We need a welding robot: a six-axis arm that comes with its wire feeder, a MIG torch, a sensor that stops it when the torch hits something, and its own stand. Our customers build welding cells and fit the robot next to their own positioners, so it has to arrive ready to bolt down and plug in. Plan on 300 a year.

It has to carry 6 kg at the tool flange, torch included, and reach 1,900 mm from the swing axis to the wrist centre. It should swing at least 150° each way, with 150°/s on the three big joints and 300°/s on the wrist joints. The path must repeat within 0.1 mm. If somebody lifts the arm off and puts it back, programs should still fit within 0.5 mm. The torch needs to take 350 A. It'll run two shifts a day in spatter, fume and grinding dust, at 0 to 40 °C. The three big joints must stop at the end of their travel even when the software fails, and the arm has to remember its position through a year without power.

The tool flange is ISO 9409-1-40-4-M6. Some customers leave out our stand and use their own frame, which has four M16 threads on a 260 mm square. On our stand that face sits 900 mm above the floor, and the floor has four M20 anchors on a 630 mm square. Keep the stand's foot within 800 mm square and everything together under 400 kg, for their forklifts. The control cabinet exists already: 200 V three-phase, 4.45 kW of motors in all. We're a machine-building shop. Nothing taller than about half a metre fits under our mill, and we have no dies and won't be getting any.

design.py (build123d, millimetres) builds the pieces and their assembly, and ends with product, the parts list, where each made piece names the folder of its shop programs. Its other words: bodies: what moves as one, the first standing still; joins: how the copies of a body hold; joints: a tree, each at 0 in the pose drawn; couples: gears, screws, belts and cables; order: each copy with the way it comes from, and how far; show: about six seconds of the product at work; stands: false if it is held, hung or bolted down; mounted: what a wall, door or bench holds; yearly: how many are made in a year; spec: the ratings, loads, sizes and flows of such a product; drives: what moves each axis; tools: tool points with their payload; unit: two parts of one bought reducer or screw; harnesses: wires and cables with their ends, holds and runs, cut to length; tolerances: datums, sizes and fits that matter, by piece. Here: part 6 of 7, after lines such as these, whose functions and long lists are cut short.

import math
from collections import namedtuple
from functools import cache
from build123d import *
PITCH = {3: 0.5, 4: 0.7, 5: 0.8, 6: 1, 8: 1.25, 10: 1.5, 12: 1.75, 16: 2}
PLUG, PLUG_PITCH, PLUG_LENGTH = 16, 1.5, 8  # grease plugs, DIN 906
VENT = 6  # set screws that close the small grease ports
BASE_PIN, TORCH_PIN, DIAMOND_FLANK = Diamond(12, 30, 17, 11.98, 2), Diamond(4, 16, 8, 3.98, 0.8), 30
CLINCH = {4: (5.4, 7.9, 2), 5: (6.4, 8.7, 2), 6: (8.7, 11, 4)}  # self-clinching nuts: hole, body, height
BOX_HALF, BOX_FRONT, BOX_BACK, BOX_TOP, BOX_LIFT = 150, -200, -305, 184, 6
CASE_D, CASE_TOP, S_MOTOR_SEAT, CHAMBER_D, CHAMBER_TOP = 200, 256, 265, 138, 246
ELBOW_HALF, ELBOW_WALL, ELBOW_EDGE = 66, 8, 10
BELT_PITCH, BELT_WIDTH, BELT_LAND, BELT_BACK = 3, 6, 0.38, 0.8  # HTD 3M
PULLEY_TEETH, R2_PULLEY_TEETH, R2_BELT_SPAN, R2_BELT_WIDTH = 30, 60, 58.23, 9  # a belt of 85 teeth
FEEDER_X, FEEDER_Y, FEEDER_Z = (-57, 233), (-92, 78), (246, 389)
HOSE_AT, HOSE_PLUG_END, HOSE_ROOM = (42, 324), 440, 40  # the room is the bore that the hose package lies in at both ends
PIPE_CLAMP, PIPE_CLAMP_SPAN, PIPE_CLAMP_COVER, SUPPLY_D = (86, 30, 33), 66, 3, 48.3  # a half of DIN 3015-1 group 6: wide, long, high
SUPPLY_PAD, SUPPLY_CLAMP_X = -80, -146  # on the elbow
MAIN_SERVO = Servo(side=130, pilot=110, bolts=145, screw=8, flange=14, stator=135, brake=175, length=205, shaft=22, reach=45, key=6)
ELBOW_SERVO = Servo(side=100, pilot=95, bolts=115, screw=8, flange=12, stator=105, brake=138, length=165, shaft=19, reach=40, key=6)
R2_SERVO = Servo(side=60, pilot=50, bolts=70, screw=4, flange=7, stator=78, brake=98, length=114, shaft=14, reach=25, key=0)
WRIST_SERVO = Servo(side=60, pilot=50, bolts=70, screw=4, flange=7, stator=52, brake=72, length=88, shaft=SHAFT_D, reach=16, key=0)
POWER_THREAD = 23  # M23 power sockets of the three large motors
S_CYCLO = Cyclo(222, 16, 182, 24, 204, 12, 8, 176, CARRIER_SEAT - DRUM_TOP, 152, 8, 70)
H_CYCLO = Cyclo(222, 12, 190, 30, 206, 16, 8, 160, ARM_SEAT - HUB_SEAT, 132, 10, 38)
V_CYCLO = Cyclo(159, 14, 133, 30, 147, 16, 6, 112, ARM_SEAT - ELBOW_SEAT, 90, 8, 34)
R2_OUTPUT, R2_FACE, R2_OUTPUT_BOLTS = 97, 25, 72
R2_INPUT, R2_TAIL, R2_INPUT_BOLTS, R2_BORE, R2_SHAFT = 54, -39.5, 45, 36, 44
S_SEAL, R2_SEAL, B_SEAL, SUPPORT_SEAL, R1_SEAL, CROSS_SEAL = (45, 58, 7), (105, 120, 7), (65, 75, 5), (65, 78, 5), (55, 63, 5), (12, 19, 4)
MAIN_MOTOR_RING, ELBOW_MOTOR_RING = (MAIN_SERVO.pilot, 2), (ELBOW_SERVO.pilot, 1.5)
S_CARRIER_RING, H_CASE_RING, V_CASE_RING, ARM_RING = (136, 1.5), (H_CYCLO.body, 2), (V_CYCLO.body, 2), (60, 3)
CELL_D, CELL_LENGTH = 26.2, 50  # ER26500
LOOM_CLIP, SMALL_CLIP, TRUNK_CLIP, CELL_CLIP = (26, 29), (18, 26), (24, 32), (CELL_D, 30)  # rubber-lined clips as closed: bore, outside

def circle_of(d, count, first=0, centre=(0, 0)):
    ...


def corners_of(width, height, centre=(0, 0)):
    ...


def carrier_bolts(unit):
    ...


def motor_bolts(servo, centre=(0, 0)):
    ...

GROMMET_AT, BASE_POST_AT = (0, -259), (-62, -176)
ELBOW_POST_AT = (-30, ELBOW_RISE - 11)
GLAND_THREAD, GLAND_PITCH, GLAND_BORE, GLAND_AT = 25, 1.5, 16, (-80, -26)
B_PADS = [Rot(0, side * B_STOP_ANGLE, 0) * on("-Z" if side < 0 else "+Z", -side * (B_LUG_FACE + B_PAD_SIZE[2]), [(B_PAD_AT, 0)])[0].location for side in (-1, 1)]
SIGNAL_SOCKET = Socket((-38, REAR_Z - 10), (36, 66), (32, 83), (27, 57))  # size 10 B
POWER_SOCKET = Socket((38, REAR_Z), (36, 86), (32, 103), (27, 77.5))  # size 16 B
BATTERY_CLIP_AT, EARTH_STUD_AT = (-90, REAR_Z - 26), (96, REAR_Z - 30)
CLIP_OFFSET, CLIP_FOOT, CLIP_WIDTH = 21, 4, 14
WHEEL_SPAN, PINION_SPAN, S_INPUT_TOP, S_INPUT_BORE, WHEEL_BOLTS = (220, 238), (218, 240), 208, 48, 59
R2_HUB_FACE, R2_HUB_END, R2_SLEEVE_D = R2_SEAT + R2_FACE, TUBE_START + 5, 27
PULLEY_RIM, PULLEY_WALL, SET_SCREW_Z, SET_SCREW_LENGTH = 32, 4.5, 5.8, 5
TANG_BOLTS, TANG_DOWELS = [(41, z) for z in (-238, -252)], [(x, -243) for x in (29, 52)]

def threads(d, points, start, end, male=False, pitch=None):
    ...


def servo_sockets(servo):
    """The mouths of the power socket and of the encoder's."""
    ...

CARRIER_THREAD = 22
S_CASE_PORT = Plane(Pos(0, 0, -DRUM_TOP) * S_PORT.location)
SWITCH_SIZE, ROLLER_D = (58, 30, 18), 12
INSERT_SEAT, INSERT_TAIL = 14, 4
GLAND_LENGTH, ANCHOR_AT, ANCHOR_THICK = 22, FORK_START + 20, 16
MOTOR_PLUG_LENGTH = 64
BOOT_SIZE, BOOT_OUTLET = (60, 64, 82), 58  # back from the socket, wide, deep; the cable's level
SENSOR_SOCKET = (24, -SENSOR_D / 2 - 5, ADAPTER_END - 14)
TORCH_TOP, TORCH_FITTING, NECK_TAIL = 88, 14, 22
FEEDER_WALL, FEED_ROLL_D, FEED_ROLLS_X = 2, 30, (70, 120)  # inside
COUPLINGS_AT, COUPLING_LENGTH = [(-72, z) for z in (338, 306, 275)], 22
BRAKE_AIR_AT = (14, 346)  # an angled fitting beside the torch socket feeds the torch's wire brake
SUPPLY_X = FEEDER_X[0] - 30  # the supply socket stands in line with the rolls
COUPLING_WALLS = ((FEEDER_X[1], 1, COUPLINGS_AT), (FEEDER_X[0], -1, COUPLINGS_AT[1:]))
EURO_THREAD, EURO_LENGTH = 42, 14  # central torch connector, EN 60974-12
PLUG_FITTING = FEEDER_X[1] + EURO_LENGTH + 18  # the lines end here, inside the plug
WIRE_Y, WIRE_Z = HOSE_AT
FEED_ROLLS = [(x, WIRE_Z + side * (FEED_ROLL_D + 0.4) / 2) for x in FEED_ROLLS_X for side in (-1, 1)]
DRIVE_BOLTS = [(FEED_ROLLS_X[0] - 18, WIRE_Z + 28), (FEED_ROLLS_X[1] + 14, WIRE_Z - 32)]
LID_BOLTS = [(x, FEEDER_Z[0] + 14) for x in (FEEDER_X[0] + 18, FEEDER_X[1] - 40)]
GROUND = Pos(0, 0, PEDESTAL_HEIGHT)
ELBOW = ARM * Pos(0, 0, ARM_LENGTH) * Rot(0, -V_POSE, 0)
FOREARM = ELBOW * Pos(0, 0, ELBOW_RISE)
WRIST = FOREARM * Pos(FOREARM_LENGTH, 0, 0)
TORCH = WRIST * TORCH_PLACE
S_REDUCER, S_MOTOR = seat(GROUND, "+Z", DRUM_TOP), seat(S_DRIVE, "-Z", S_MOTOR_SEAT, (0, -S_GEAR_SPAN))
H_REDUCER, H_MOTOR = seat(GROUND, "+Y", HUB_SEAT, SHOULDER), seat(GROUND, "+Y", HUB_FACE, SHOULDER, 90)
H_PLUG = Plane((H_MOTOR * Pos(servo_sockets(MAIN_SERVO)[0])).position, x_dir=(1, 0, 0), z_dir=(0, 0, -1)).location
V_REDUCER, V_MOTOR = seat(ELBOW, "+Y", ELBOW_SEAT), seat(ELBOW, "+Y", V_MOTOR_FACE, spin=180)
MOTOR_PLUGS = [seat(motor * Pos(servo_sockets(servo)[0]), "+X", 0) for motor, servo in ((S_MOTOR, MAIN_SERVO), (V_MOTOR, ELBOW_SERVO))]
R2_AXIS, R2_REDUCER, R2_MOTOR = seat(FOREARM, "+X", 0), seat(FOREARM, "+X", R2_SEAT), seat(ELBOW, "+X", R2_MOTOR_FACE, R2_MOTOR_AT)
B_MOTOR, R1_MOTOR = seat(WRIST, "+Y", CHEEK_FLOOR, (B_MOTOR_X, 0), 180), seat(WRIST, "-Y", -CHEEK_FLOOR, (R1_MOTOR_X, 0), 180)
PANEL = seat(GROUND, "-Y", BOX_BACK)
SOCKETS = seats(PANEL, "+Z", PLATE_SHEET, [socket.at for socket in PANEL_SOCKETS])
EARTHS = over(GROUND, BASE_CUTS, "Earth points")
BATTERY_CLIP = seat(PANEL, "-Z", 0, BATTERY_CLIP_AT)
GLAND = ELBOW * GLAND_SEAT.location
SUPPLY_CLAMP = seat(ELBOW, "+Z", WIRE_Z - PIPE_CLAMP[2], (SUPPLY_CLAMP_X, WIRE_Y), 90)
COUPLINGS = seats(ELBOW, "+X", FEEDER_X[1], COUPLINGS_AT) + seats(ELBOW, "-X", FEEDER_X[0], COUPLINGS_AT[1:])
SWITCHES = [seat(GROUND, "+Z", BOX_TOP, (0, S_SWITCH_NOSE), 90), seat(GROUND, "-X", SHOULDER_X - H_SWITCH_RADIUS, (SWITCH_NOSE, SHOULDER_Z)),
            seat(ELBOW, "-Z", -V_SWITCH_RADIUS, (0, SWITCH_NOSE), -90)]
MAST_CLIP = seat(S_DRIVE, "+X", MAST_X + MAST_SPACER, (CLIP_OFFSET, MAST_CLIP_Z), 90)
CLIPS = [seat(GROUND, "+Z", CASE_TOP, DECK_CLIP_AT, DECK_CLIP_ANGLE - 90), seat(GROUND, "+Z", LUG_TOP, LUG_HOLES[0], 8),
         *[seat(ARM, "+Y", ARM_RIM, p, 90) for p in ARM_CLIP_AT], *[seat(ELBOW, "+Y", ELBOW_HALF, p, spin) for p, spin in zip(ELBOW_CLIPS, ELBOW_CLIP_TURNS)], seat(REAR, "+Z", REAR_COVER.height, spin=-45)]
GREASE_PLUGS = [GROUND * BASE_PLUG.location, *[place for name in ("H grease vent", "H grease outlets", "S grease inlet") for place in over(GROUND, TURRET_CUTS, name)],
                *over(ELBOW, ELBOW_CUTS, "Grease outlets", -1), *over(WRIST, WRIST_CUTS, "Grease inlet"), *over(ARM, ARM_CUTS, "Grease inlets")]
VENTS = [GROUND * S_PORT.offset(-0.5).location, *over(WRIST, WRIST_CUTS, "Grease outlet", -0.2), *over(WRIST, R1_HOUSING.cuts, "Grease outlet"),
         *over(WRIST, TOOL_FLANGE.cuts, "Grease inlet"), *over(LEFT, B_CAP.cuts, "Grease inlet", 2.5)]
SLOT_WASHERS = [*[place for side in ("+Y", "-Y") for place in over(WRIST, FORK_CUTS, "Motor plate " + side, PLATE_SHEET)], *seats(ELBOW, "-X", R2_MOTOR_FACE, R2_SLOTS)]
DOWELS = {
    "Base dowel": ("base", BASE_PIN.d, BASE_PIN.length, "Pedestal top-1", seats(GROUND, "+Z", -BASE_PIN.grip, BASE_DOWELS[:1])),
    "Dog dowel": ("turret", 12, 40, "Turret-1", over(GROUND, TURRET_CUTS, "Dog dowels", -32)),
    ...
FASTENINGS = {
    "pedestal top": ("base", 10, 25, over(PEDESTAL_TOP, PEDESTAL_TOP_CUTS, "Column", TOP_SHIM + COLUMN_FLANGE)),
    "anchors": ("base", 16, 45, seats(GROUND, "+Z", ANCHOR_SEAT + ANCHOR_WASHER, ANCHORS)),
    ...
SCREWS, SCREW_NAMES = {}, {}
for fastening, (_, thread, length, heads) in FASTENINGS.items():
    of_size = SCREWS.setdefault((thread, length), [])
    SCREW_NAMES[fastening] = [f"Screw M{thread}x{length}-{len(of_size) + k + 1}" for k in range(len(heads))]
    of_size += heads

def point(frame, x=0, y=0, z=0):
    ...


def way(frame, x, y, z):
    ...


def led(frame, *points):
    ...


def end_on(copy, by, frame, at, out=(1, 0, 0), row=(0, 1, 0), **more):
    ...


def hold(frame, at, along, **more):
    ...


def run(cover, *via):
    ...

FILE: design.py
# axis: motor, its copy, place, wire, amps, brake amps
MOTORS = {
    "S": (MAIN_SERVO, "Main motor {}-1", S_MOTOR, "1.5 mm2", 9, 0.8), "H": (MAIN_SERVO, "Main motor {}-2", H_MOTOR, "1.5 mm2", 9, 0.8),
    "V": (ELBOW_SERVO, "Elbow motor {}-1", V_MOTOR, "AWG18", 5, 0.6), "R2": (R2_SERVO, "R2 motor {}-1", R2_MOTOR, "AWG22", 2.6, 0.3),
    "B": (WRIST_SERVO, "Wrist motor {}-1", B_MOTOR, "AWG22", 1.3, 0.3), "R1": (WRIST_SERVO, "Wrist motor {}-2", R1_MOTOR, "AWG22", 1.3, 0.3),
}
# The arm's loom is made up and tested on the bench, and is changed without drawing a contact. It parts from the panel's loom at seven small plugs in the base,
# which go down the standpipe and the liner one after another; at its other end four go through the gland's hole in the elbow. Each carries two axes, or one kind of lead.
BASE_PLUGS = {"S H power": ("Mega-Fit 2x3", 42), "V power": ("Mini-Fit 2x2", 64), "wrist feed": ("Micro-Fit 2x6", 82), "brakes": ("Nano-Fit 2x6", 98),
              "S H signal": ("Nano-Fit 2x8", 118), "V R2 signal": ("Nano-Fit 2x8", 134), "B R1 signal": ("Nano-Fit 2x7", 150)}  # type, level
BASE_PLUG_Y, POWER_PLUGS, SIGNAL_PLUGS = -240, list(BASE_PLUGS)[:4], list(BASE_PLUGS)[4:]
PANEL_ENDS = {
    "signal": end_on("Socket housing-1", "heavy-duty 42", SOCKETS[0], (0, 0, -INSERT_TAIL), (0, 0, -1), drawn="Socket insert-1", amps=10),
    "power": end_on("Power socket housing-1", "heavy-duty 35", SOCKETS[1], (0, 0, -INSERT_TAIL), (0, 0, -1), drawn="Power socket insert-1", amps=40),
    "backup": {"board": "Battery board-1", "ref": "J3"},
    "earth": end_on("Earth stud-1", "ring M5", PANEL, (*EARTH_STUD_AT, 0), (0, 1, 0), (0, 0, -1)),
}
PANEL_WIRES, PANEL_CABLES = [["PE", "power.34", "frame earth.1", "2.5 mm2 flex green-yellow"], ["PE", "power.35", "earth.1", "1.5 mm2 flex green-yellow"]], []
ENDS, WIRES, CABLES = {}, [], []
for name, screw, place in zip(("frame", "S", "H", "V"), SCREW_NAMES["earth"], EARTHS):
    (PANEL_ENDS if name == "frame" else ENDS)[f"{name} earth"] = end_on(screw, "ring M5", place, (0, 0, 0), (-1, 0, 0), (0, 0, 1))
for name, (plug, z) in BASE_PLUGS.items():
    for ends, other, side in ((ENDS, "Panel", -1), (PANEL_ENDS, "Arm", 1)):
        ends[name] = {"by": plug, "mates": f"{other}.{name}", "at": point(GROUND, 0, BASE_PLUG_Y, z), "out": [side, 0, 0], "row": [0, 1, 0], "keyed": "labelled"}

# The wrist's loom parts from the arm's at two plug pairs in the elbow, so that the R2 belt and the forearm come off.
# It is plugged into the fork on the bench and gripped by the anchor; its tail is drawn through the tube as the fork goes on.
FORK_BOLTED = SCREW_NAMES["fork"][-1]
WRIST_ENDS, WRIST_WIRES, WRIST_CABLES, FORK_AXES = {}, [], [], ("B", "R1")
for name, plug, y in (("wrist power", "Micro-Fit 2x6", -12), ("wrist signal", "Nano-Fit 2x7", -36)):
    for ends, other, side in ((ENDS, "Wrist", 1), (WRIST_ENDS, "Arm", -1)):
        ends[name] = {"by": plug, "mates": f"{other}.{name}", "body": "elbow", "at": point(FOREARM, ELBOW_POST_AT[0], y, 38), "out": way(FOREARM, side, 0, 0), "row": way(FOREARM, 0, 1, 0)}
    WRIST_ENDS[name]["after"] = FORK_BOLTED


def pins(plug, before, count):
    return [f"{plug}.{before + k + 1}" for k in range(count)]


def motor_leads(axis, starts, ends):
    *_, gauge, amps, brake_amps = MOTORS[axis]
    leads = [(f"{axis} {phase}", f"{gauge} flex 600 V {colour}", amps) for phase, colour in zip("UVW", ("red", "white", "black"))]
    leads += [("PE", f"{gauge} flex green-yellow", 0), (f"{axis} BK+", "AWG24 flex yellow", brake_amps), (f"{axis} BK-", "AWG24 flex blue", brake_amps)]
    return [[net, start, end, size, current] for (net, size, current), start, end in zip(leads, starts, ends)]


def encoder_cable(axis, start, end):
    """Start and end are each a plug and the number of pins that come before."""
    cores = (("5V", "brown", 0.15), ("0V", "white", 0.15), ("SD+", "green", 0.02), ("SD-", "yellow", 0.02), ("screen", "screen", 0))
    return {"kind": f"4x{0.14 if MOTORS[axis][0] is MAIN_SERVO else 0.25} screened robot cable", "from": start[0], "to": end[0],
            "cores": [[f"{axis} {net}", str(start[1] + pin), str(end[1] + pin), colour, current] for pin, (net, colour, current) in enumerate(cores, 1)]}


def backup_leads(axis, start, end):
    return [[net, *[f"{plug}.{before + pin}" for plug, before in (start, end)], "AWG26 PTFE " + colour, 0.001] for pin, net, colour in ((1, f"BAT_{axis}", "orange"), (2, "GND", "grey"))]


for k, (axis, (servo, copy, place, *_)) in enumerate(MOTORS.items()):
    plugs = (("housing", "M23 6"), ("encoder", "M12 8")) if servo.key else (("brake", "Micro-Fit 2x3"), ("brake", "Nano-Fit 2x4"))
    for name, (piece, plug), mouth in zip(("motor", "encoder"), plugs, servo_sockets(servo)):
        (WRIST_ENDS if axis in FORK_AXES else ENDS)[f"{axis} {name}"] = end_on(copy.format(piece), plug, place, mouth, keyed="labelled")
    motor, encoder, backup = pins(f"{axis} motor", 0, 6), (f"{axis} encoder", 0), (f"{axis} encoder", 5)
    if axis in FORK_AXES:
        row = FORK_AXES.index(axis)
        inline = pins("wrist power", 6 * row, 6), ("wrist signal", 7 * row), ("wrist signal", 7 * row + 5)
        WRIST_WIRES += motor_leads(axis, inline[0], motor) + backup_leads(axis, inline[2], backup)
        WRIST_CABLES.append(encoder_cable(axis, inline[1], encoder))
        motor, encoder, backup = inline
    if servo.key:
        feed, parting, earth = pins("power", 3 * k, 3), pins("V power" if axis == "V" else "S H power", 3 * (k % 2), 3), [f"{axis} earth.1"]
    else:
        feed, parting, earth = pins("power", 4 * k - 3, 4), pins("wrist feed", 4 * (k - 3), 4), []
    brake, signal, cell = pins("brakes", 2 * k, 2), *[(SIGNAL_PLUGS[k // 2], 7 * (k % 2) + before) for before in (0, 5)]
    WIRES += motor_leads(axis, parting + earth + brake, motor) + backup_leads(axis, cell, backup)
    CABLES.append(encoder_cable(axis, signal, encoder))
    PANEL_WIRES += [wire for wire in motor_leads(axis, feed + earth + pins("power", 21 + 2 * k, 2), parting + earth + brake) if wire[1] not in earth]
    PANEL_WIRES += backup_leads(axis, ("backup", 2 * k), cell)
    PANEL_CABLES.append(encoder_cable(axis, ("signal", 5 * k), signal))
for k, axis in enumerate("SHV"):
    (ENDS if k else PANEL_ENDS)[f"{axis} switch"] = end_on(f"Limit switch-{k + 1}", "screw", SWITCHES[k], (-SWITCH_SIZE[0], 0, SWITCH_SIZE[2] / 2), (-1, 0, 0), pitch=6)
    for pin in (1, 2):
        stations = [f"signal.{30 + 2 * k + pin}", *([f"{SIGNAL_PLUGS[k - 1]}.{14 + pin}"] if k else []), f"{axis} switch.{pin}"]
        for wires, start, end in zip((PANEL_WIRES, WIRES), stations, stations[1:]):
            wires.append([f"{axis} limit {pin}", start, end, "AWG24 flex violet", 0.02])

LOOM_CLIPS = [(f"Cable clip-{k}", LOOM_CLIP) for k in range(1, 6)] + [(f"Small cable clip-{k}", SMALL_CLIP) for k in (1, 2)]

HOLDS = {
    **{name: hold(place, (0, CLIP_OFFSET, size[1] / 2), (1, 0, 0), by=clip, after=clip)
       for name, place, (clip, size) in zip(("deck", "lug", "arm low", "arm high", "elbow front", "elbow rear", "rear cover"), CLIPS, LOOM_CLIPS)},
    "mast": hold(MAST_CLIP, (0, CLIP_OFFSET, TRUNK_CLIP[1] / 2), (1, 0, 0), by="Mast clip-1", after="Mast clip-1"),
    "gland": hold(GLAND, (0, 0, (GLAND_LENGTH - ELBOW_WALL) / 2), (0, 0, 1), by="Loom gland half-1", after="Loom gland half-1"),
    "base post": hold(GROUND, (BASE_POST_AT[0] + 16, BASE_POST_AT[1], 48), (0, 1, 0), tie="Tie post-1"),
    "elbow post": hold(FOREARM, (ELBOW_POST_AT[0], 28, 2), (1, 0, 0), tie="Tie post-2"),
}
WRIST_HOLDS = {
    "elbow post": hold(FOREARM, (ELBOW_POST_AT[0], 4, 0), (1, 0, 0), tie="Tie post-2", after=FORK_BOLTED),
    "anchor": hold(WRIST, (ANCHOR_AT + ANCHOR_THICK / 2, 0, 0), (1, 0, 0), by="Cable anchor-1", after="Cable anchor-1"),
}
PANEL_HOLDS = {"breakout": hold(GROUND, (SIGNAL_SOCKET.at[0] + 40, -262, 76), (1, 0, 0))}
PANEL_RUNS = [  # long enough to plug in while the plate is held off
    *[run("ties", "power", 135, point(GROUND, 62, -255, BASE_PLUGS[name][1]), name) for name in POWER_PLUGS],
    *[run("ties", "breakout", z + 55, *led(GROUND, (46, -252, 66), (84, -232, z / 2 + 32), (58, -238, z)), name) for name in SIGNAL_PLUGS for z in BASE_PLUGS[name][1:]],
    run("ties", "signal", 64, "breakout"), run("ties", "backup", 125, "breakout"), ["power", 80, "earth"], ["power", 150, "frame earth"],
    run("sleeve", "signal", 175, *led(GROUND, (*GROMMET_AT, 150), (*GROMMET_AT, BOX_TOP)), "S switch"),
]
LOOM_SLEEVE = f"sleeve {LOOM_CLIP[0]}"  # a loose spatter sleeve from the deck to the elbow, padded inside under each clip
RUNS = [  # free lengths, and the ways under the covers
    *[run("ties", name, 55 + z, point(GROUND, -50 - z / 5, BASE_PLUG_Y + 8, 24 + z / 2), "base post") for name, (_, z) in BASE_PLUGS.items()],
    *[[f"{axis} earth", length, *led(GROUND, (62, -262, 28), (-20, -218, 26)), "base post"] for axis, length in zip("SHV", (235, 210, 190))],
    # The trunk is laid untwisted at S 0. In its loose sleeve it winds and unwinds in a turn on the drum's floor, and twists in the liner and the standpipe.
    run("sleeve", "base post", 940, *led(GROUND, (-30, -125, 42), (20, -95, 34), (70, -60, 28), (92, 10, 26), (50, 78, 26), (-25, 85, 26), (-75, 45, 30), (-55, 0, 38), (-8, 0, 62), (2, 0, 105),
                                         (0, 0, 150), (0, 0, CASE_TOP)), "mast"),
    run("sleeve", "mast", 365, *led(GROUND, (8, -15, 495), (25, -60, 470), (40, -120, 395), (35, -170, 340), (10, -190, 318)), "S motor"),
    run("sleeve", "mast", 270, *led(GROUND, (5, -15, 495), (20, -60, 500), (20, -120, 475), (-5, -160, 458)), "S encoder"),
    run("sleeve", "mast", 330, *led(GROUND, (20, -10, 495), (50, -14, 440), (75, -35, 340)), "H motor"),
    run("sleeve", "mast", 440, *led(GROUND, (30, -12, 505), (95, -50, 470), (100, -160, 385), (140, -208, 362)), "H encoder"),
    run("sleeve", "mast", 140, *led(GROUND, (15, -8, 495), (50, -20, 465)), "H switch"),
    run("sleeve", "mast", 490, *led(GROUND, (-15, 12, 500), (-55, 42, 515), (-105, 62, 480), (-130, 64, 400), (-125, 68, 320), (-90, 78, 278)), "deck"),
    run(LOOM_SLEEVE, "deck", 158, "lug"),
    run(LOOM_SLEEVE, "lug", 610, *led(GROUND, (170, 182, 275), (235, 196, 308), (284, 198, 360), (273, 198, 425), (165, 194, 535)), "arm low"),
    run(LOOM_SLEEVE, "arm low", 313, "arm high"),
    run(LOOM_SLEEVE, "arm high", 400, *led(ELBOW, (40, 186, -40), (70, 188, 15), (135, 165, 45), (175, 120, 80), (145, 86, 110)), "elbow front"),
    run("sleeve", "elbow front", 173, "elbow rear"),
    run("sleeve", "elbow rear", 135, "rear cover"),
    run("sleeve", "rear cover", 265, *led(ELBOW, (-160, -18, 70), (-158, -26, 15), (-120, -26, -12), (-84, -26, 15)), "gland"), run("ties", "gland", 130, "elbow post"),
    run("sleeve", "rear cover", 260, *led(ELBOW, (-170, -35, 90), (-205, -75, 45), (-180, -90, 5)), "V motor"),
    run("sleeve", "rear cover", 260, *led(ELBOW, (-160, -50, 90), (-170, -120, 50), (-140, -152, 5)), "V encoder"),
    run("sleeve", "rear cover", 350, *led(ELBOW, (-170, -15, 70), (-165, -10, -20), (-110, -20, -75), (-30, -25, -97)), "V switch"),
    run("ties", "elbow post", 80, point(FOREARM, 5, 16, -18), "R2 motor"),
    run("ties", "elbow post", 265, *led(FOREARM, (20, 34, -22), (62, 40, -28), (86, 46, 0), (62, 48, 24), (28, 44, 14), (9, 20, 8)), "R2 encoder"),
    run("ties", "elbow post", 120, point(FOREARM, 18, 8, 22), "wrist power"), run("ties", "elbow post", 140, point(FOREARM, 22, -2, 24), "wrist signal"),
]
WRIST_RUNS = [
    run("ties", "wrist power", 105, point(FOREARM, -74, -6, 20), "elbow post"), run("ties", "wrist signal", 125, point(FOREARM, -80, -18, 20), "elbow post"),
    run("braid", "elbow post", 635, *led(FOREARM, (100, 0, 0), (R2_HUB_END, 0, 0)), "anchor"),
    run("ties", "anchor", 125, "R1 motor"), run("ties", "anchor", 125, "R1 encoder"),
    run("ties", "anchor", 245, *led(WRIST, (-285, -16, -35), (-222, -16, -36)), "B motor"),
    run("ties", "anchor", 270, *led(WRIST, (-320, 14, 12), (-275, 32, 24), (-235, 34, 26)), "B encoder"),
]
ENDS["H motor"] = end_on("Main motor housing-2", "M23 6", H_PLUG, (-BOOT_SIZE[0], 0, BOOT_OUTLET), (-1, 0, 0), drawn="H power plug-1")
for k, axis in enumerate("SV", 1):
    ENDS[f"{axis} motor"].update(drawn=f"Motor plug-{k}", at=point(MOTOR_PLUGS[k - 1], 0, 0, MOTOR_PLUG_LENGTH))
ENDS["H encoder"].update(exit=[-1, 0, 0], row=[0, 1, 0])


def coupling(k):
    return end_on(f"Feeder coupling-{k}", "fitting", COUPLINGS[k - 1], (0, 0, COUPLING_LENGTH), (0, 0, 1))


def outlet(x, angle, copy="Hose plug-1"):
    """Where a hose leaves the housing of the Euro plug or of the supply socket."""
    y, z = math.cos(math.radians(angle)), math.sin(math.radians(angle))
    return end_on(copy, "fitting", ELBOW, (x, WIRE_Y + 23 * y, WIRE_Z + 23 * z), (0, y, z), (1, 0, 0))


def inlet(angle):
    return outlet(FEEDER_X[0] - 18, angle, "Feeder case-1")


def jumper(name, kind, start, length, points, end):
    return {"name": name, "ends": {"feeder": start, "plug": end}, "runs": [["feeder", length, *led(ELBOW, *points), "plug"]],
            "cables": [{"kind": kind, "d": 8, "from": "feeder", "to": "plug"}]}


TORCH_LINES = (("water-cooled welding robot cable", 10), ("water-cooled welding robot cable", 10), ("black wire conduit hose", 10), ("black gas hose", 10), ("black air hose", 8),
               ("red air hose", 8), ("torch control robot cable", 6))  # the water goes out through one welding cable and back through the other
HOSE_COVER, HOSE_LENGTH = "sleeve 38", 1300
HOSE_ARCH = [(550, 45, 330), (655, 35, 365), (750, 20, 425), (855, 15, 465), (965, 20, 450), (1050, 20, 385), (1110, 10, 295), (1140, 0, 195), (1145, 0, 80)]
SUPPLY_LINES = (("70 mm2 welding robot cable", 18), ("black wire conduit hose", 16), ("black gas hose", 10), ("feeder control robot cable", 8), ("blue water hose", 8), ("blue water hose", 8), ("black air hose", 6))
SUPPLY_HANGER, SUPPLY_LENGTH = (-200, -1300, 1750), 3200  # the hanger belongs to the cell
SUPPLY_SWING = [(-570, 30, 1230), (-630, -30, 1000), (-600, -110, 740), (-540, -250, 480), (-430, -580, 280), (-320, -930, 520), (-250, -1160, 1100)]
HARNESSES = [
    {"name": "Arm", "after": FORK_BOLTED, "ends": ENDS, "holds": HOLDS, "runs": RUNS, "wires": WIRES, "cables": CABLES},
    {"name": "Panel", "after": SCREW_NAMES["battery"][0], "ends": PANEL_ENDS, "holds": PANEL_HOLDS, "runs": PANEL_RUNS, "wires": PANEL_WIRES, "cables": PANEL_CABLES},
    {"name": "Wrist", "after": "R1 belt-1", "ends": WRIST_ENDS, "holds": WRIST_HOLDS, "runs": WRIST_RUNS, "wires": WRIST_WIRES, "cables": WRIST_CABLES},
    {"name": "Battery", "after": "Encoder battery-1",
     "ends": {"cell": end_on("Encoder battery-1", "lead", BATTERY_CLIP, (-CELL_LENGTH / 2, CLIP_OFFSET, CELL_CLIP[1] / 2), (-1, 0, 0)), "board": {"board": "Battery board-1", "ref": "J1"}},
     "runs": [run("twisted", "cell", 80, "board")],
     "wires": [["CELL1", "cell.1", "board.1", "AWG24 red", 0.001], ["GND", "cell.2", "board.2", "AWG24 black", 0.001]]},
    {"name": "Sensor lead",
     "ends": {"sensor": end_on("Sensor housing-1", "lead", WRIST, SENSOR_SOCKET), "torch": end_on("Torch body-1", "lead", TORCH, (-31, 0, 44), (-1, 0, 0))},
     "runs": [["sensor", 150, "torch"]],
     "cables": [{"kind": "2x0.14 cable", "d": 3.2, "from": "sensor", "to": "torch", "cores": [["Collision 1", "1", "1", "brown", 0.02], ["Collision 2", "2", "2", "blue", 0.02]]}]},
    # The lines lie loose in the outer hose from fitting to fitting, so each takes up the wrist's twist over its whole length.
    {"name": "Hose package",
     "ends": {"plug": end_on("Hose plug-1", "mould", ELBOW, (PLUG_FITTING, *HOSE_AT)), "torch": end_on("Torch power tube-1", "mould", TORCH, (0, 0, TORCH_FITTING), (0, 0, 1))},
     "runs": [run(HOSE_COVER, "plug", HOSE_LENGTH, *led(ELBOW, *HOSE_ARCH), "torch")],
     "cables": [{"kind": kind, "d": d, "from": "plug", "to": "torch"} for kind, d in TORCH_LINES]},
    jumper("Water return", "red water hose", coupling(1), 215, [(340, -68, 328), (385, -40, 318)], outlet(370, 180)),
    jumper("Water feed", "black water hose", coupling(2), 225, [(347, -68, 293), (390, -30, 280)], outlet(362, 225)),
    jumper("Blow-out air", "black air hose", coupling(3), 150, [(310, -55, 270), (325, 0, 268)], outlet(320, 240)),
    jumper("Wire brake air", "red air hose", end_on("Feeder case-1", "fitting", ELBOW, (FEEDER_X[1] + 9, BRAKE_AIR_AT[0] - 7, BRAKE_AIR_AT[1]), (0, -1, 0), (1, 0, 0)), 255,
           [(255, -22, 342), (300, -36, 334), (338, -18, 305), (348, 15, 268)], outlet(345, 270)),
    jumper("Cooler feed", "blue water hose", coupling(4), 410, [(-150, -112, 298), (-205, -115, 262), (-185, -65, 238), (-100, -25, 262)], inlet(235)),
    jumper("Cooler return", "blue water hose", coupling(5), 320, [(-140, -98, 275), (-185, -90, 255), (-160, -60, 262), (-95, -35, 292)], inlet(200)),
    jumper("Feeder control", "control cable", end_on("Feeder case-1", "mould", ELBOW, (FEEDER_X[0], -72, 350), (-1, 0, 0)), 470,
           [(-150, -110, 338), (-205, -110, 280), (-185, -55, 228), (-110, -22, 232), (-78, 22, 248)], inlet(270)),
    # The bundle swings away behind the base and up to a hanger under the cell's roof, which keeps it off the floor and off the arm.
    {"name": "Feeder supply", "after": "Supply clamp half-1",
     "ends": {"socket": end_on("Feeder case-1", "mould", ELBOW, (SUPPLY_X, *HOSE_AT), (-1, 0, 0)), "hanger": {"by": "open", "at": point(GROUND, *SUPPLY_HANGER), "out": [0, 0, -1]}},
     "holds": {"elbow": hold(SUPPLY_CLAMP, (0, 0, PIPE_CLAMP[2]), (0, 1, 0), by="Supply clamp half-2", after="Supply clamp half-2")},
     "runs": [run("sleeve 48", "socket", SUPPLY_X - SUPPLY_CLAMP_X, "elbow", SUPPLY_LENGTH, *led(GROUND, *SUPPLY_SWING), "hanger")],
     "cables": [{"kind": kind, "d": d, "from": "socket", "to": "hanger"} for kind, d in SUPPLY_LINES]},
]

# ---------------------------------------------------------------- At work
MAIN_AXES = ("S", "H", "V", "R2", "B", "R1")
APPROACH, RETREAT, SECOND_STATION = (-12, -57, 27, -17, 37, 4), (24, -40, 25, -17, 24, -31), (165, -45, 15, 40, 50, 70)
SEAM = [(-12, -66, 28, -19, 44, 0), (-3, -64, 26, -20, 43, -9), (6, -64, 26, -20, 40, -18), (14, -67, 29, -20, 37, -26), (22, -71, 35, -19, 33, -33)]


def move(pose, seconds, **more):
    return {"move": dict(zip(MAIN_AXES, pose)), "seconds": seconds, **more}


SHOW = [move(APPROACH, 0.9), move(SEAM[0], 0.3), *[move(pose, 0.5, steady=True) for pose in SEAM[1:]], move(RETREAT, 0.4), move(SECOND_STATION, 1.4), move([0] * 6, 1.5)]


# ================================================================ Product
YELLOW, BLACK, GREY = "#e6c41a paint", "#1b1b1c paint", "#8e8d88 paint"
CAST, SHEET_STEEL, PLATE_STEEL, BAR = "aluminium A356", "steel DC01", "mild steel S235", "aluminium 6061-T6"


def made(material, finish, *names):
    return {name: {"folder": name.lower().replace(" ", "_"), "material": material, "finish": finish} for name in names}


def part(material, finish, grams, thread_list=None, **more):
    return {"material": material, "finish": finish, "grams": grams, **({"threads": thread_list} if thread_list else {}), **more}


def bought(description, parts):
    return {name: {"bought": description, **facts} for name, facts in parts.items()}


def steel(grams, thread_list=None):
    return part("alloy steel", "bright steel", grams, thread_list)


def rubber(grams, **more):
    return part("rubber NBR", "black rubber", grams, **more)


def servo_unit(name, servo, rating, grams):
    ends = threads(6, [(0, 0)], servo.reach, servo.reach - 18) if servo.key else None
    x, _, z = servo_sockets(servo)[0]
    flange = [{"male": True, "d": POWER_THREAD, "pitch": 1, "from": [x, 0, z], "to": [x - 10, 0, z]}] if servo.key else threads(servo.screw, motor_bolts(servo), 0, -servo.flange)
    return bought(f"AC servo motor 200 V {rating}, frame {servo.side}, with 24 V spring brake and absolute encoder", {
        f"{name} motor housing": part("aluminium", BLACK, round(0.22 * grams), flange),
        f"{name} motor stator": part("electrical steel and copper", "copper", round(0.24 * grams)),
        f"{name} motor rotor": steel(round(0.22 * grams), ends),
        f"{name} motor bearing": steel(round(0.015 * grams)),
        f"{name} motor brake": part("steel", BLACK, round(0.26 * grams)),
        f"{name} motor encoder": part("PBT-GF30", "black plastic", round(0.03 * grams))})


def cyclo_unit(axis, unit, rating, case, carrier, third):
    tapped_holes = None if unit is S_CYCLO else threads(unit.carrier_screw, carrier_bolts(unit), unit.face, unit.face - CARRIER_THREAD)
    port = [{"male": False, "d": VENT, "pitch": PITCH[VENT], "from": point(S_CASE_PORT.location), "to": point(S_CASE_PORT.location, z=-8)}] if unit is S_CYCLO else None
    return bought(f"cycloidal reducer with main bearings and seals, {rating}", {
        f"{axis} reducer case": part("alloy steel", YELLOW, case, port),
        f"{axis} reducer carrier": steel(carrier, tapped_holes), **third})


def cup_unit(axis, rating):
    return bought(f"strain wave reducer, full-length cup component set 17 with a rigid hub, boss for 6 screws and 2 dowels, {rating}", {
        f"{axis} circular spline": steel(63), f"{axis} flexspline": steel(28), f"{axis} wave generator": steel(50)})


def pulley_unit(name, servo, width, screw, grams):
    thread = {"male": False, "d": screw, "pitch": PITCH[screw], "from": [servo.shaft / 2 + PULLEY_WALL, 0, SET_SCREW_Z], "to": [servo.shaft / 2, 0, SET_SCREW_Z]}
    return bought(f"timing pulley HTD 3M, {PULLEY_TEETH} teeth, {width} mm belt, two flanges, bore {servo.shaft}", {name: part("aluminium", "aluminium", grams, [thread])})


def along_y(d, points, start, end):
    return [{"male": False, "d": d, "pitch": PITCH[d], "from": [x, start, z], "to": [x, end, z]} for x, z in points]


TORCH_PIECES = {
    "Torch body": part("PA6-GF30", "black plastic", 160), "Torch power tube": part("brass", "brass", 330), "Torch nut": part("PA6-GF30", "black plastic", 40),
    "Neck collar": part("brass", "brass", 35), "Swan neck": part("copper in a stainless jacket", "#8a8274 paint", 170), "Tip holder": part("brass", "brass", 40),
    "Contact tip": part("copper", "copper", 14), "Gas nozzle": part("nickel-plated copper", "#8b7f68 paint", 80), "Strain relief": part("spring steel", "blackened steel", 160, flexible=True),
    "Plug spring": part("spring steel", "blackened steel", 160, flexible=True),
    "Hose plug": part("brass in PA6", "black plastic", 480, threads(EURO_THREAD, [(0, 0)], FEEDER_X[1] + 3, FEEDER_X[1] + EURO_LENGTH, pitch=2))}
PIECES = {
    **made(PLATE_STEEL, GREY, "Pedestal foot", "Column half", "Column flange"),
    **made(PLATE_STEEL, "#8f2a1c paint", "Pedestal top"),
    **made("cast iron", YELLOW, "Base"),
    **made(CAST, YELLOW, "Turret", "Lower arm", "Elbow housing", "Side cover", "Rear cover", "Forearm tube", "Wrist fork", "Fork cover", "Wrist body"),
    **made(SHEET_STEEL, BLACK, "Hatch plate", "Connector plate", "Connector hood", "Switch guard", "S motor guard", "H motor guard", "Guard tray", "V motor guard", "V guard end",
           "Ring bracket", "Feeder bracket"),
    **made(PLATE_STEEL, BLACK, "Cable mast", "Supply bracket"),
    **made(SHEET_STEEL, YELLOW, "Arm hub cover", "Arm head cover"),
    **made(SHEET_STEEL, "zinc steel", "Motor plate"),
    **made(PLATE_STEEL, "blackened steel", "Stop plate", "H dog ring", "V dog ring"),
    **made("structural steel S355", "blackened steel", "H bolt ring", "V bolt ring"),
    **made("stainless steel 304", "stainless steel", "B bearing keeper", "Drum floor"),
    **made("aluminium 5052-H32", "aluminium", "Rating plate", "Zero plate"),
    **made("steel C45", "blackened steel", "Stop dog", "Stop block", "S cable sleeve", "Trunnion", "B pulley shaft", "Cross pulley shaft", "B spacer", "Cross spacer", "R1 shaft", "R1 clamp disc", "Tool flange",
           "B cup hub", "B clamp ring", "B bearing hub", "Support trunnion", "S stop pin", "H stop pin"),
    **made("steel C45", YELLOW, "R2 hub", "B bearing retainer"),
    **made("case-hardening steel 16MnCr5", "steel", "S gear wheel", "S pinion"),
    **made(BAR, "aluminium", "S standpipe", "R2 pulley", "R2 motor plate", "R2 motor post", "B bearing cap", "Cross cartridge", "R1 cartridge", "Sensor adapter", "Torch arm", "Torch clamp"),
    **made(BAR, YELLOW, "R1 housing", "R1 spline carrier", "R2 seal ring"),
    **made("acetal (POM)", "white plastic", "R2 cable sleeve", "S cable liner"),
    **made("phenolic laminate", "#a9824f plastic", "Feeder insulator"),
    **made("FR4", "green", "Battery board"),

    **servo_unit("Main", MAIN_SERVO, "1.5 kW, 7.2 N m at 2000 rpm, peak 21.5 N m, 3500 rpm at most, with shaft seal", 9000),
    **servo_unit("Elbow", ELBOW_SERVO, "750 W, 3.6 N m at 2000 rpm, peak 10.7 N m, 4000 rpm at most, with shaft seal", 4800),
    **servo_unit("R2", R2_SERVO, "400 W, 1.27 N m at 3000 rpm, peak 3.8 N m, 6000 rpm at most", 1600),
    **servo_unit("Wrist", WRIST_SERVO, "150 W, 0.48 N m at 3000 rpm, peak 1.43 N m, 6000 rpm at most", 1000),
    **cyclo_unit("S", S_CYCLO, "hollow, 59 to 1, 590 N m, peak 1470 N m", 3900, 9600, {"S eccentric shaft": steel(1300, threads(5, circle_of(WHEEL_BOLTS, 6), S_INPUT_TOP, S_INPUT_TOP - 12))}),
    **cyclo_unit("H", H_CYCLO, "two-stage, 121 to 1, 784 N m, peak 1960 N m", 5000, 7400, {"H input gear": steel(400)}),
    **cyclo_unit("V", V_CYCLO, "two-stage, 126 to 1, 412 N m, peak 1029 N m", 2800, 3500, {"V input gear": steel(280)}),
    **bought("strain wave reducer, hollow unit 32 with crossed roller bearing for a moment of 580 N m, 50 to 1, 76 N m, peak 216 N m, bore 36", {
        "R2 reducer housing": part("alloy steel", YELLOW, 2600),
        "R2 reducer output": steel(1050, threads(5, circle_of(R2_OUTPUT_BOLTS, 12), R2_FACE, R2_FACE - 12)),
        "R2 wave generator": steel(470, threads(4, circle_of(R2_INPUT_BOLTS, 6), R2_TAIL, R2_TAIL + 8))}),
    **cup_unit("B", "100 to 1, 24 N m, peak 54 N m"),
    **cup_unit("R1", "50 to 1, 16 N m, peak 34 N m"),
    **bought("mitre gear, module 1.25, 20 teeth, hardened", {"Mitre gear": steel(22)}),
    **pulley_unit("Motor pulley", WRIST_SERVO, BELT_WIDTH, 3, 16), **pulley_unit("R2 motor pulley", R2_SERVO, R2_BELT_WIDTH, 4, 19),
    **bought("timing belt HTD 3M, 9 wide, 255 long", {"R2 belt": rubber(6, flexible=True)}),
    **bought("timing belt HTD 3M, 6 wide, 396 long", {"B belt": rubber(6, flexible=True)}),
    **bought("timing belt HTD 3M, 6 wide, 588 long", {"R1 belt": rubber(8, flexible=True)}),
    **bought("crossed roller bearing 60 x 76 x 8, preloaded, 8.7 kN, moment 290 N m", {"B bearing inner ring": steel(34), "B bearing outer ring": steel(56)}),
    **bought("thin section bearing 60 x 78 x 10, radial, sealed, clearance C3, 11.4 kN", {"Support bearing inner ring": steel(42), "Support bearing outer ring": steel(62)}),
    **bought("crossed roller bearing 50 x 66 x 8, 7.2 kN", {"R1 bearing inner ring": steel(30), "R1 bearing outer ring": steel(50)}),
    **{f"{name} bearing {ring} ring": {"bought": f"BEARING {size}"} for name, size in (("Shaft", 688), ("Pulley", 698), ("Pilot", 685)) for ring in ("inner", "outer")},  # sealed, 2RS
    **{name: {"bought": "rotary shaft seal {} x {} x {}, type A, nbr".format(*size), **rubber(grams)}
       for name, size, grams in (("S sleeve seal", S_SEAL, 12), ("R2 seal", R2_SEAL, 30), ("B seal", B_SEAL, 10), ("Support seal", SUPPORT_SEAL, 12),
                                 ("R1 seal", R1_SEAL, 6), ("Cross shaft seal", CROSS_SEAL, 1))},

    **bought("roller lever limit switch 24 V 3 A, normally closed, pretravel 10 degrees", {"Limit switch": part("PBT-GF30", "black plastic", 45)}),
    **bought("heavy-duty panel socket size 10 B, 42 crimp contacts, 250 V 10 A", {
        "Socket housing": part("aluminium", GREY, 100, threads(3, corners_of(*SIGNAL_SOCKET.insert_bolts), INSERT_SEAT, 0)), "Socket insert": part("PC V0", "grey plastic", 70)}),
    **bought("heavy-duty modular panel socket size 16 B, 400 V, 9 crimp contacts of 40 A, 24 of 10 A, two leading earth contacts", {
        "Power socket housing": part("aluminium", GREY, 120, threads(3, corners_of(*POWER_SOCKET.insert_bolts), INSERT_SEAT, 0)), "Power socket insert": part("PC V0", "grey plastic", 130)}),
    **bought("angled motor plug M23, 6 contacts, 30 A, in a spatter boot", {"H power plug": part("PVC", "#a39c94 plastic", 250, threads(POWER_THREAD, [(0, 0)], -8, 0, pitch=1))}),
    **bought("straight motor plug M23, 6 contacts, 30 A", {"Motor plug": part("zinc", "chrome", 120, threads(POWER_THREAD, [(0, 0)], -8, 0, pitch=1))}),
    **bought("primary lithium battery ER26500, 3.6 V 8.5 Ah, with lead", {"Encoder battery": part("lithium cell", "#5a3d8f plastic", 55)}),
    **bought("long-legged cushion clip 26 mm, band 14 wide, rubber-lined steel, M6", {"Cable clip": part("steel", "blackened steel", 20)}),
    **bought("long-legged cushion clip 18 mm, band 14 wide, rubber-lined steel, M6", {"Small cable clip": part("steel", "blackened steel", 18)}),
    **bought("long-legged cushion clip 24 mm, band 14 wide, rubber-lined steel, M6", {"Mast clip": part("steel", "blackened steel", 19)}),
    **bought("long-legged cushion clip 25 mm, band 14 wide, rubber-lined steel, M6", {"Battery clip": part("steel", "blackened steel", 20)}),
    **bought("two-part cable gland M25x1.5 with sealing washer, for made-up cables", {
        "Loom gland half": part("PA6", "black plastic", 7, threads(GLAND_THREAD, [(0, 0)], 0, -ELBOW_WALL, True, GLAND_PITCH))}),
    **bought("clamp half DIN3015-1 group 6, 48.3 mm", {"Supply clamp half": part("PP", "black plastic", 30)}),
    **bought("cover plate DIN3015-1 group 6", {"Supply clamp cover": part("steel", "zinc steel", 59)}),
    **bought("levelling shim 36 x 11, picked from 2.5 to 4 thick", {"Levelling shim": part("steel", "zinc steel", 22)}),
    **bought("rubber grommet 12 x 7 for an 8 mm wall", {"Grommet": rubber(2)}),
    **bought("split, ribbed rubber cable plug for a 68 mm bore", {"Cable anchor": rubber(60)}),
    **bought("split, ribbed rubber cable plug for a 41 mm bore", {"Standpipe plug": rubber(18)}),
    **bought("hexagon standoff M5x65", {"Tie post": part("steel", "zinc steel", 26, threads(5, [(0, 0)], 0, 12))}),
    **bought("ground straight pin 16 f7 x 40, 42CrMo4 quenched and tempered", {"Stop pin": part("steel 42CrMo4, 36 HRC", "ground steel", 63)}),
    **bought("urethane buffer sleeve 24 x 16 for a 16 mm pin", {"Stop buffer": part("TPU", "#c9c4b0 plastic", 5)}),
    **bought("urethane buffer pad 9 x 14 x 9", {"S stop buffer": part("TPU", "black plastic", 1.3)}),
    **bought("urethane buffer sleeve 40 x 40 for a 25 mm pin", {"H stop buffer": part("TPU", "#b9975b plastic", 38)}),
    **bought("urethane buffer pad 10 x 24 x 3", {"B stop pad": part("TPU", "black plastic", 0.9)}),
    **bought("insulating shoulder bush M6, 9 x 8, collar 18 x 2", {"Insulating bush": part("PA66-GF30", "black plastic", 1)}),
    **{f"O-ring {bore}": {"bought": f"ORING {bore}x{cord}", "material": "rubber NBR"} for bore, cord in (S_CARRIER_RING, MAIN_MOTOR_RING, H_CASE_RING, ARM_RING, V_CASE_RING, ELBOW_MOTOR_RING)},
    **bought("eye bolt DIN580 M10, 230 kg", {"Lifting eye": part("steel", "zinc steel", 110, threads(10, [(0, 0)], 0, -17, True))}),
    **bought("screw plug DIN906 M16x1.5", {"Grease plug": part("steel", YELLOW, 10, threads(PLUG, [(0, 0)], 0, -PLUG_LENGTH, True, PLUG_PITCH))}),
    **bought("large washer ISO7093 M3, 9 x 0.8", {"Shaft washer": part("steel", "zinc steel", 0.4)}),
    **bought("shaft end washer M6, 30 x 3", {"Pinion washer": part("steel", "zinc steel", 16)}),
    **bought("shaft end washer M6, 35 x 3", {"Stop pin washer": part("steel", "zinc steel", 22)}),
    **bought("large washer ISO7093 M6, 18 x 1.6", {"Hood washer": part("steel", "zinc steel", 2.8)}),
    **bought("conical spring washer DIN6796 M5, 11 x 1.2", {"Earth washer": part("spring steel", "zinc steel", 0.7)}),
    **bought("spacer sleeve 6.4 x 14 x 10", {"Mast spacer": part("steel", "zinc steel", 10)}),
    **bought("spacer sleeve 4.3 x 8 x 14", {"Ring spacer": part("steel", "zinc steel", 4)}),
    **bought("STANDOFF M3x8", {"Board standoff": {}}),
    **bought("ISO7380 M5x12", {"Stop plate screw": {"finish": "zinc steel"}}),
    **bought("ISO4026 M3x5", {"Set screw": {}}),
    **bought("ISO4026 M4x5", {"R2 set screw": {}}),
    **bought("ISO7089 M16", {"Anchor washer": {}}),
    **bought("ISO7089 M4", {"Slot washer": {}}),
    **bought("ISO7089 M3", {"Washer M3": {}}),
    **bought("ISO7089 M6", {"Washer M6": {"finish": YELLOW}}),  # 300 HV
    **bought("ISO4026 M6x6", {"Outlet screw": {}}),
    **{name: {"bought": f"ISO2338 {d}x{length}"} for name, (_, d, length, *_) in DOWELS.items()},
    **bought(f"diamond locating pin, hardened and ground, shank {BASE_PIN.d} p6, head {BASE_PIN.d} f7, {BASE_PIN.length} long", {"Base diamond pin": part("alloy steel", "ground steel", 21)}),
    **bought(f"diamond locating pin, hardened and ground, shank {TORCH_PIN.d} p6, head {TORCH_PIN.d} f7, {TORCH_PIN.length} long", {"Torch diamond pin": part("alloy steel", "ground steel", 1.2)}),
    **bought("STUD M5x12", {"Earth stud": {}}),
    **bought("ISO7040 M5", {"Earth nut": {}}),
    **{f"Clinch nut M{d}": {"bought": f"CLINCH M{d}"} for d in CLINCH},
    **{f"Screw M{d}x{length}": {"bought": f"ISO4762 M{d}x{length}", "finish": YELLOW if (d, length) in ((4, 12), (4, 20), (6, 25), (8, 30)) else "zinc steel"} for d, length in SCREWS},

    **bought("torch collision sensor, spring-loaded, 24 V normally closed contact", {
        "Sensor housing": part("aluminium", BLACK, 330), "Sensor spring": steel(60), "Sensor stem": part("aluminium", "aluminium", 130, along_y(5, TANG_BOLTS, 0, 12))}),
    **bought("water-cooled robot MIG torch 400 A with hose package and Euro plug", TORCH_PIECES),
    **bought("four-roll robot wire feeder 42 V 100 W with gas valve", {
        "Feeder case": part("aluminium", BLACK, 2300, along_y(5, LID_BOLTS, FEEDER_Y[0] + FEEDER_WALL, FEEDER_Y[0] + 8)
                            + [{"male": False, "d": 10, "pitch": 1, "from": [x, *p], "to": [x - 8 * side, *p]} for x, side, points in COUPLING_WALLS for p in points]
                            + [{"male": True, "d": EURO_THREAD, "pitch": 2, "from": [FEEDER_X[1], *HOSE_AT], "to": [FEEDER_X[1] + EURO_LENGTH, *HOSE_AT]}]),
        "Feed drive": part("steel", "aluminium", 2600, along_y(5, FEED_ROLLS + DRIVE_BOLTS, WIRE_Y + 6, FEEDER_Y[1] - FEEDER_WALL)),
        "Feed roll": steel(62), "Feeder coupling": part("brass", "chrome", 30, threads(10, [(0, 0)], 0, -7, True, 1))}),
    **bought("side lid of the wire feeder", {"Feeder lid": part("steel", "#2f6398 paint", 620)}),
}


def one(*names):
    return [f"{name}-1" for name in names]


def numbered(name, *numbers):
    return [f"{name}-{k}" for k in numbers]


def stator_side(name, k):
    return [f"{name} motor {piece}-{k}" for piece in ("housing", "stator", "brake", "encoder")] + numbered(f"{name} motor bearing", 2 * k - 1, 2 * k)


def whole_motor(name, k):
    return stator_side(name, k) + [f"{name} motor rotor-{k}"]


TORCH_COPIES = one(*list(TORCH_PIECES)[:-2])  # the plug and its spring go with the feeder
FEEDER_COPIES = one("Feeder case", "Feed drive") + numbered("Feed roll", 1, 2, 3, 4) + numbered("Feeder coupling", 1, 2, 3, 4, 5)
SOCKET_NUTS, TRAY_NUTS, FEEDER_NUTS = numbered("Clinch nut M4", *range(1, 9)), numbered("Clinch nut M5", 1, 2, 3, 4), numbered("Clinch nut M5", 5, 6, 7, 8)
PANEL_STUDS = numbered("Board standoff", 1, 2, 3, 4) + one("Earth stud", "Clinch nut M6")
BODIES = {
    "base": one("Base", "Base diamond pin"),
    "S input": one("S eccentric shaft", "S gear wheel", "S sleeve seal"),
    "S rotor": one("Main motor rotor", "S pinion", "Pinion washer"),
    "turret": one("Turret", "S reducer carrier", "S cable sleeve", "S cable liner", "Stop dog", "S stop pin", "Cable mast", "Mast clip", "Lifting eye", "S motor guard", "H motor guard", "Guard tray", "Motor plug", "H power plug", "H reducer case")
    + stator_side("Main", 1) + stator_side("Main", 2) + numbered("Cable clip", 1, 2) + numbered("Grease plug", 2, 3, 4, 5) + ["Limit switch-2"]
    + one("S standpipe", "Standpipe plug", "Mast spacer", "O-ring 136", "O-ring 190") + numbered("O-ring 110", 1, 2) + TRAY_NUTS,
    "H rotor": ["Main motor rotor-2", "H input gear-1"],
    "lower arm": one("Lower arm", "H reducer carrier", "V reducer carrier", "Arm hub cover", "Arm head cover", "H dog ring", "V dog ring", "H bolt ring", "V bolt ring", "H stop pin", "H stop buffer")
    + ["H stop pin-2", "H stop buffer-2"] + numbered("Stop pin washer", 1, 2) + numbered("Grease plug", 9, 10) + numbered("Ring bracket", 1, 2, 3) + numbered("Ring spacer", 1, 2, 3)
    + numbered("Stop pin", 1, 2) + numbered("Stop buffer", 1, 2) + numbered("Cable clip", 3, 4) + numbered("O-ring 60", 1, 2),
    "V rotor": one("Elbow motor rotor", "V input gear"),
    "elbow": one("Elbow housing", "V reducer case", "V motor guard", "V guard end", "Side cover", "Rear cover", "R2 reducer housing", "R2 motor plate", "R2 belt", "R2 seal", "R2 seal ring",
                 "Feeder bracket", "Feeder lid", "Hose plug", "Plug spring") + stator_side("Elbow", 1) + stator_side("R2", 1) + FEEDER_COPIES
    + numbered("Loom gland half", 1, 2) + one("Supply bracket", "Supply clamp cover") + numbered("Supply clamp half", 1, 2) + numbered("Small cable clip", 1, 2)
    + ["Cable clip-5", "Limit switch-3", "Tie post-2", "Motor plug-2"]
    + one("O-ring 133", "O-ring 95") + numbered("Grease plug", 6, 7) + numbered("R2 motor post", 1, 2) + numbered("Slot washer", 9, 10, 11, 12)
    + FEEDER_NUTS + numbered("Feeder insulator", 1, 2) + numbered("Insulating bush", 1, 2, 3, 4) + numbered("Washer M6", 17, 18, 19, 20),
    "R2 input": one("R2 wave generator", "R2 pulley"),
    "forearm": one("Forearm tube", "Wrist fork", "R2 reducer output", "R2 hub", "R2 cable sleeve", "Cable anchor", "B belt", "R1 belt", "B circular spline", "B bearing cap", "Pulley bearing outer ring")
    + numbered("Slot washer", *range(1, 9)) + numbered("Washer M6", *range(1, 17)) + ["Outlet screw-6"]
    + one("Trunnion", "B bearing hub", "B bearing inner ring", "B bearing keeper", "Support trunnion", "Support bearing inner ring")
    + stator_side("Wrist", 1) + stator_side("Wrist", 2) + [f"{name}-{k}" for name in ("Fork cover", "Motor plate", "B stop pad") for k in (1, 2)],
    "B input": one("B wave generator", "B pulley shaft", "B spacer", "Washer M3", "Pulley bearing inner ring", "Pilot bearing inner ring"),
    "wrist": one("Wrist body", "B flexspline", "B cup hub", "B clamp ring", "Pilot bearing outer ring", "Cross cartridge", "Cross shaft seal", "R1 cartridge", "R1 circular spline", "R1 bearing outer ring",
                 "R1 seal", "R1 housing", "R1 spline carrier", "B bearing outer ring", "B bearing retainer", "B seal", "Support bearing outer ring", "Support seal")
    + numbered("Shaft bearing outer ring", 1, 2, 3) + ["Pulley bearing outer ring-2", "Grease plug-8"] + numbered("Outlet screw", 2, 3, 4),
    "cross shaft": one("Cross pulley shaft", "Cross spacer", "Mitre gear", "Shaft washer", "Shaft bearing inner ring") + ["Pulley bearing inner ring-2"],
    "R1 input": ["R1 shaft-1", "R1 wave generator-1", "Mitre gear-2"] + numbered("Shaft washer", 2, 3) + numbered("Shaft bearing inner ring", 2, 3),
    "flange": one("Tool flange", "R1 flexspline", "R1 clamp disc", "R1 bearing inner ring", "Sensor adapter", "Sensor housing", "Sensor spring", "Sensor stem", "Torch arm", "Torch clamp")
    + TORCH_COPIES + ["Outlet screw-5"] + numbered("Torch diamond pin", 1, 2),
    "R2 rotor": one("R2 motor rotor", "R2 motor pulley", "R2 set screw"),
    **{f"{axis} rotor": [f"{name}-{k}" for name in ("Wrist motor rotor", "Motor pulley", "Set screw")] for k, axis in enumerate(FORK_AXES, 1)},
}
for fastening, (carrier, *_) in FASTENINGS.items():
    BODIES[carrier] += SCREW_NAMES[fastening]
DOWEL_NAMES = {name: numbered(name, *range(1, len(ends) + 1)) for name, (*_, ends) in DOWELS.items()}
for name, (carrier, *_) in DOWELS.items():
    BODIES[carrier] += DOWEL_NAMES[name]


def hinge(name, on_body, moves, place, limits=None, pose=0):
    joint = {"name": name, "type": "hinge", "on": on_body, "moves": moves, "at": point(place), "axis": way(place, 0, 0, 1)}
    return {**joint, "range": [end - pose for end in limits]} if limits else joint


def drive(joint, motor, k, rated, peak, speed, **more):
    return {"joint": joint, "by": [f"{motor} motor stator-{k}", f"{motor} motor rotor-{k}"], "rated": rated, "peak": peak, "speed": speed, "brake": True, **more}


# ---------------------------------------------------------------- Order of assembly
UP, DOWN, FRONT, BACK, FAR, NEAR = [0, 0, 1], [0, 0, -1], [1, 0, 0], [-1, 0, 0], [0, 1, 0], [0, -1, 0]
ONE_BY_ONE, SUNK_BY = ("tube", "fork", "anchors", "sensor", "deck clips"), {"S carrier": 130, "cross cartridge": 40, "sensor": 50, "mast clip": 60, "S guard": 290}


def put(names, side=None, travel=80):
    names = [names] if isinstance(names, str) else names
    return {"put": names, "from": side, "travel": travel} if side else {"put": names}


def screwed(*fastenings):
    """A step for the screws of each fastening that go in the same way."""
    steps = {}
    for name in fastenings:
        _, _, length, heads = FASTENINGS[name]
        for copy, head in zip(SCREW_NAMES[name], heads):
            side = way(head, 0, 0, 1)
            steps.setdefault((copy if name in ONE_BY_ONE else name, *side), put([], side, length + SUNK_BY.get(name, 2)))["put"].append(copy)
    return list(steps.values())


def fitted(names, side, fastening, travel=80):
    return [put(names, side, travel), *screwed(fastening)]


def built_aside(name, steps, side, travel=150):
    return [{"group": name, "steps": steps}, put("@" + name, side, travel)]


def bearing(name, k):
    return [f"{name} bearing inner ring-{k}", f"{name} bearing outer ring-{k}"]


def greased(*numbers):
    return [put(f"Grease plug-{k}", way(GREASE_PLUGS[k - 1], 0, 0, 1), 20) for k in numbers]


def vented(*numbers):
    return [put(f"Outlet screw-{k}", way(VENTS[k - 1], 0, 0, 1), 20) for k in numbers]


def washers(name, locations, first, last, travel=12):
    return [put(f"{name}-{k}", way(locations[k - 1], 0, 0, 1), travel) for k in range(first, last + 1)]


def pinned(name, side, travel=40):
    return put(DOWEL_NAMES[name], side, travel)


def belt_drive(axis, motor, plate, side, first_washer):
    place, (_, pulley, set_screw) = MOTORS[axis][2], BODIES[axis + " rotor"]
    out = way(place, 0, 0, 1)
    return [*built_aside(axis + " motor", [put(motor), put(pulley, out), put(set_screw, way(place, 1, 0, 0), 60), *fitted(plate, out, axis + " motor")], side),
            *washers("Slot washer", SLOT_WASHERS, first_washer, first_washer + 3), *screwed(axis + " motor plate"),
            {"put": [axis + " belt-1"], "in_place": "wound"}]  # the endless belt is slipped over its pulleys before the plate is tightened


WRIST_STEPS = [
    put("Wrist body-1"), pinned("Cup hub dowel", FAR), *fitted("B cup hub-1", FAR, "B hub"), pinned("B cup dowel", FAR),
    *built_aside("B bearing", [put("B bearing hub-1"), put(bearing("B", 1), FAR)], FAR), *fitted("B bearing retainer-1", FAR, "B retainer"), put("B seal-1", FAR),
    put(bearing("Support", 1), NEAR), put("Support seal-1", NEAR), *greased(8), *vented(2, 3), pinned("R1 housing dowel", DOWN),
    *built_aside("R1 input", [
        put("R1 cartridge-1"), put(bearing("Shaft", 2), DOWN), put("R1 shaft-1", UP), put(bearing("Shaft", 3), UP), put("Mitre gear-2", UP), *fitted("Shaft washer-3", UP, "R1 gear")], DOWN),
    *screwed("R1 cartridge"), put("R1 wave generator-1", DOWN), *fitted("Shaft washer-2", DOWN, "R1 generator"),
    *built_aside("R1 output", [
        put("Tool flange-1"), pinned("R1 cup dowel", UP), put(bearing("R1", 1), UP), put("R1 clamp disc-1", UP), *fitted("R1 flexspline-1", UP, "R1 cup"),
        put("R1 housing-1", DOWN), put("R1 seal-1", DOWN), put("R1 spline carrier-1", UP), *fitted("R1 circular spline-1", UP, "R1 spline"), *vented(4)], DOWN),
    *screwed("R1 housing"), *vented(5),
]
FORK_STEPS = [
    put("Wrist fork-1"), *[put(f"B stop pad-{k}", way(WRIST * place, 0, 0, 1), 30) for k, place in enumerate(B_PADS, 1)],
    *built_aside("wrist", WRIST_STEPS, FRONT), put("B flexspline-1", FAR), *fitted("B clamp ring-1", FAR, "B cup"), pinned("Trunnion dowel", FAR),
    *fitted("Trunnion-1", FAR, "left trunnion"), *screwed("B inner ring"), *fitted("Support trunnion-1", NEAR, "right trunnion"), put("B circular spline-1", FAR),
    *built_aside("B input", [put("B bearing cap-1"), put(bearing("Pulley", 1), NEAR), put("B bearing keeper-1", NEAR), put("B pulley shaft-1", FAR), put("B wave generator-1", NEAR),
                             put("B spacer-1", NEAR), put(bearing("Pilot", 1), NEAR), *fitted("Washer M3-1", NEAR, "B generator")], FAR), *screwed("B spline"), *vented(6),
    *built_aside("cross shaft", [put("Cross cartridge-1"), put(bearing("Shaft", 1), FAR), put("Cross spacer-1", NEAR), put(bearing("Pulley", 2), NEAR), put("Cross shaft seal-1", NEAR),
                                 put("Cross pulley shaft-1", NEAR), put("Mitre gear-1", FAR), *fitted("Shaft washer-1", FAR, "cross gear")], NEAR), *screwed("cross cartridge"),
    *belt_drive("B", whole_motor("Wrist", 1), "Motor plate-1", FAR, 1), *belt_drive("R1", whole_motor("Wrist", 2), "Motor plate-2", NEAR, 5), put("Cable anchor-1", BACK),
]
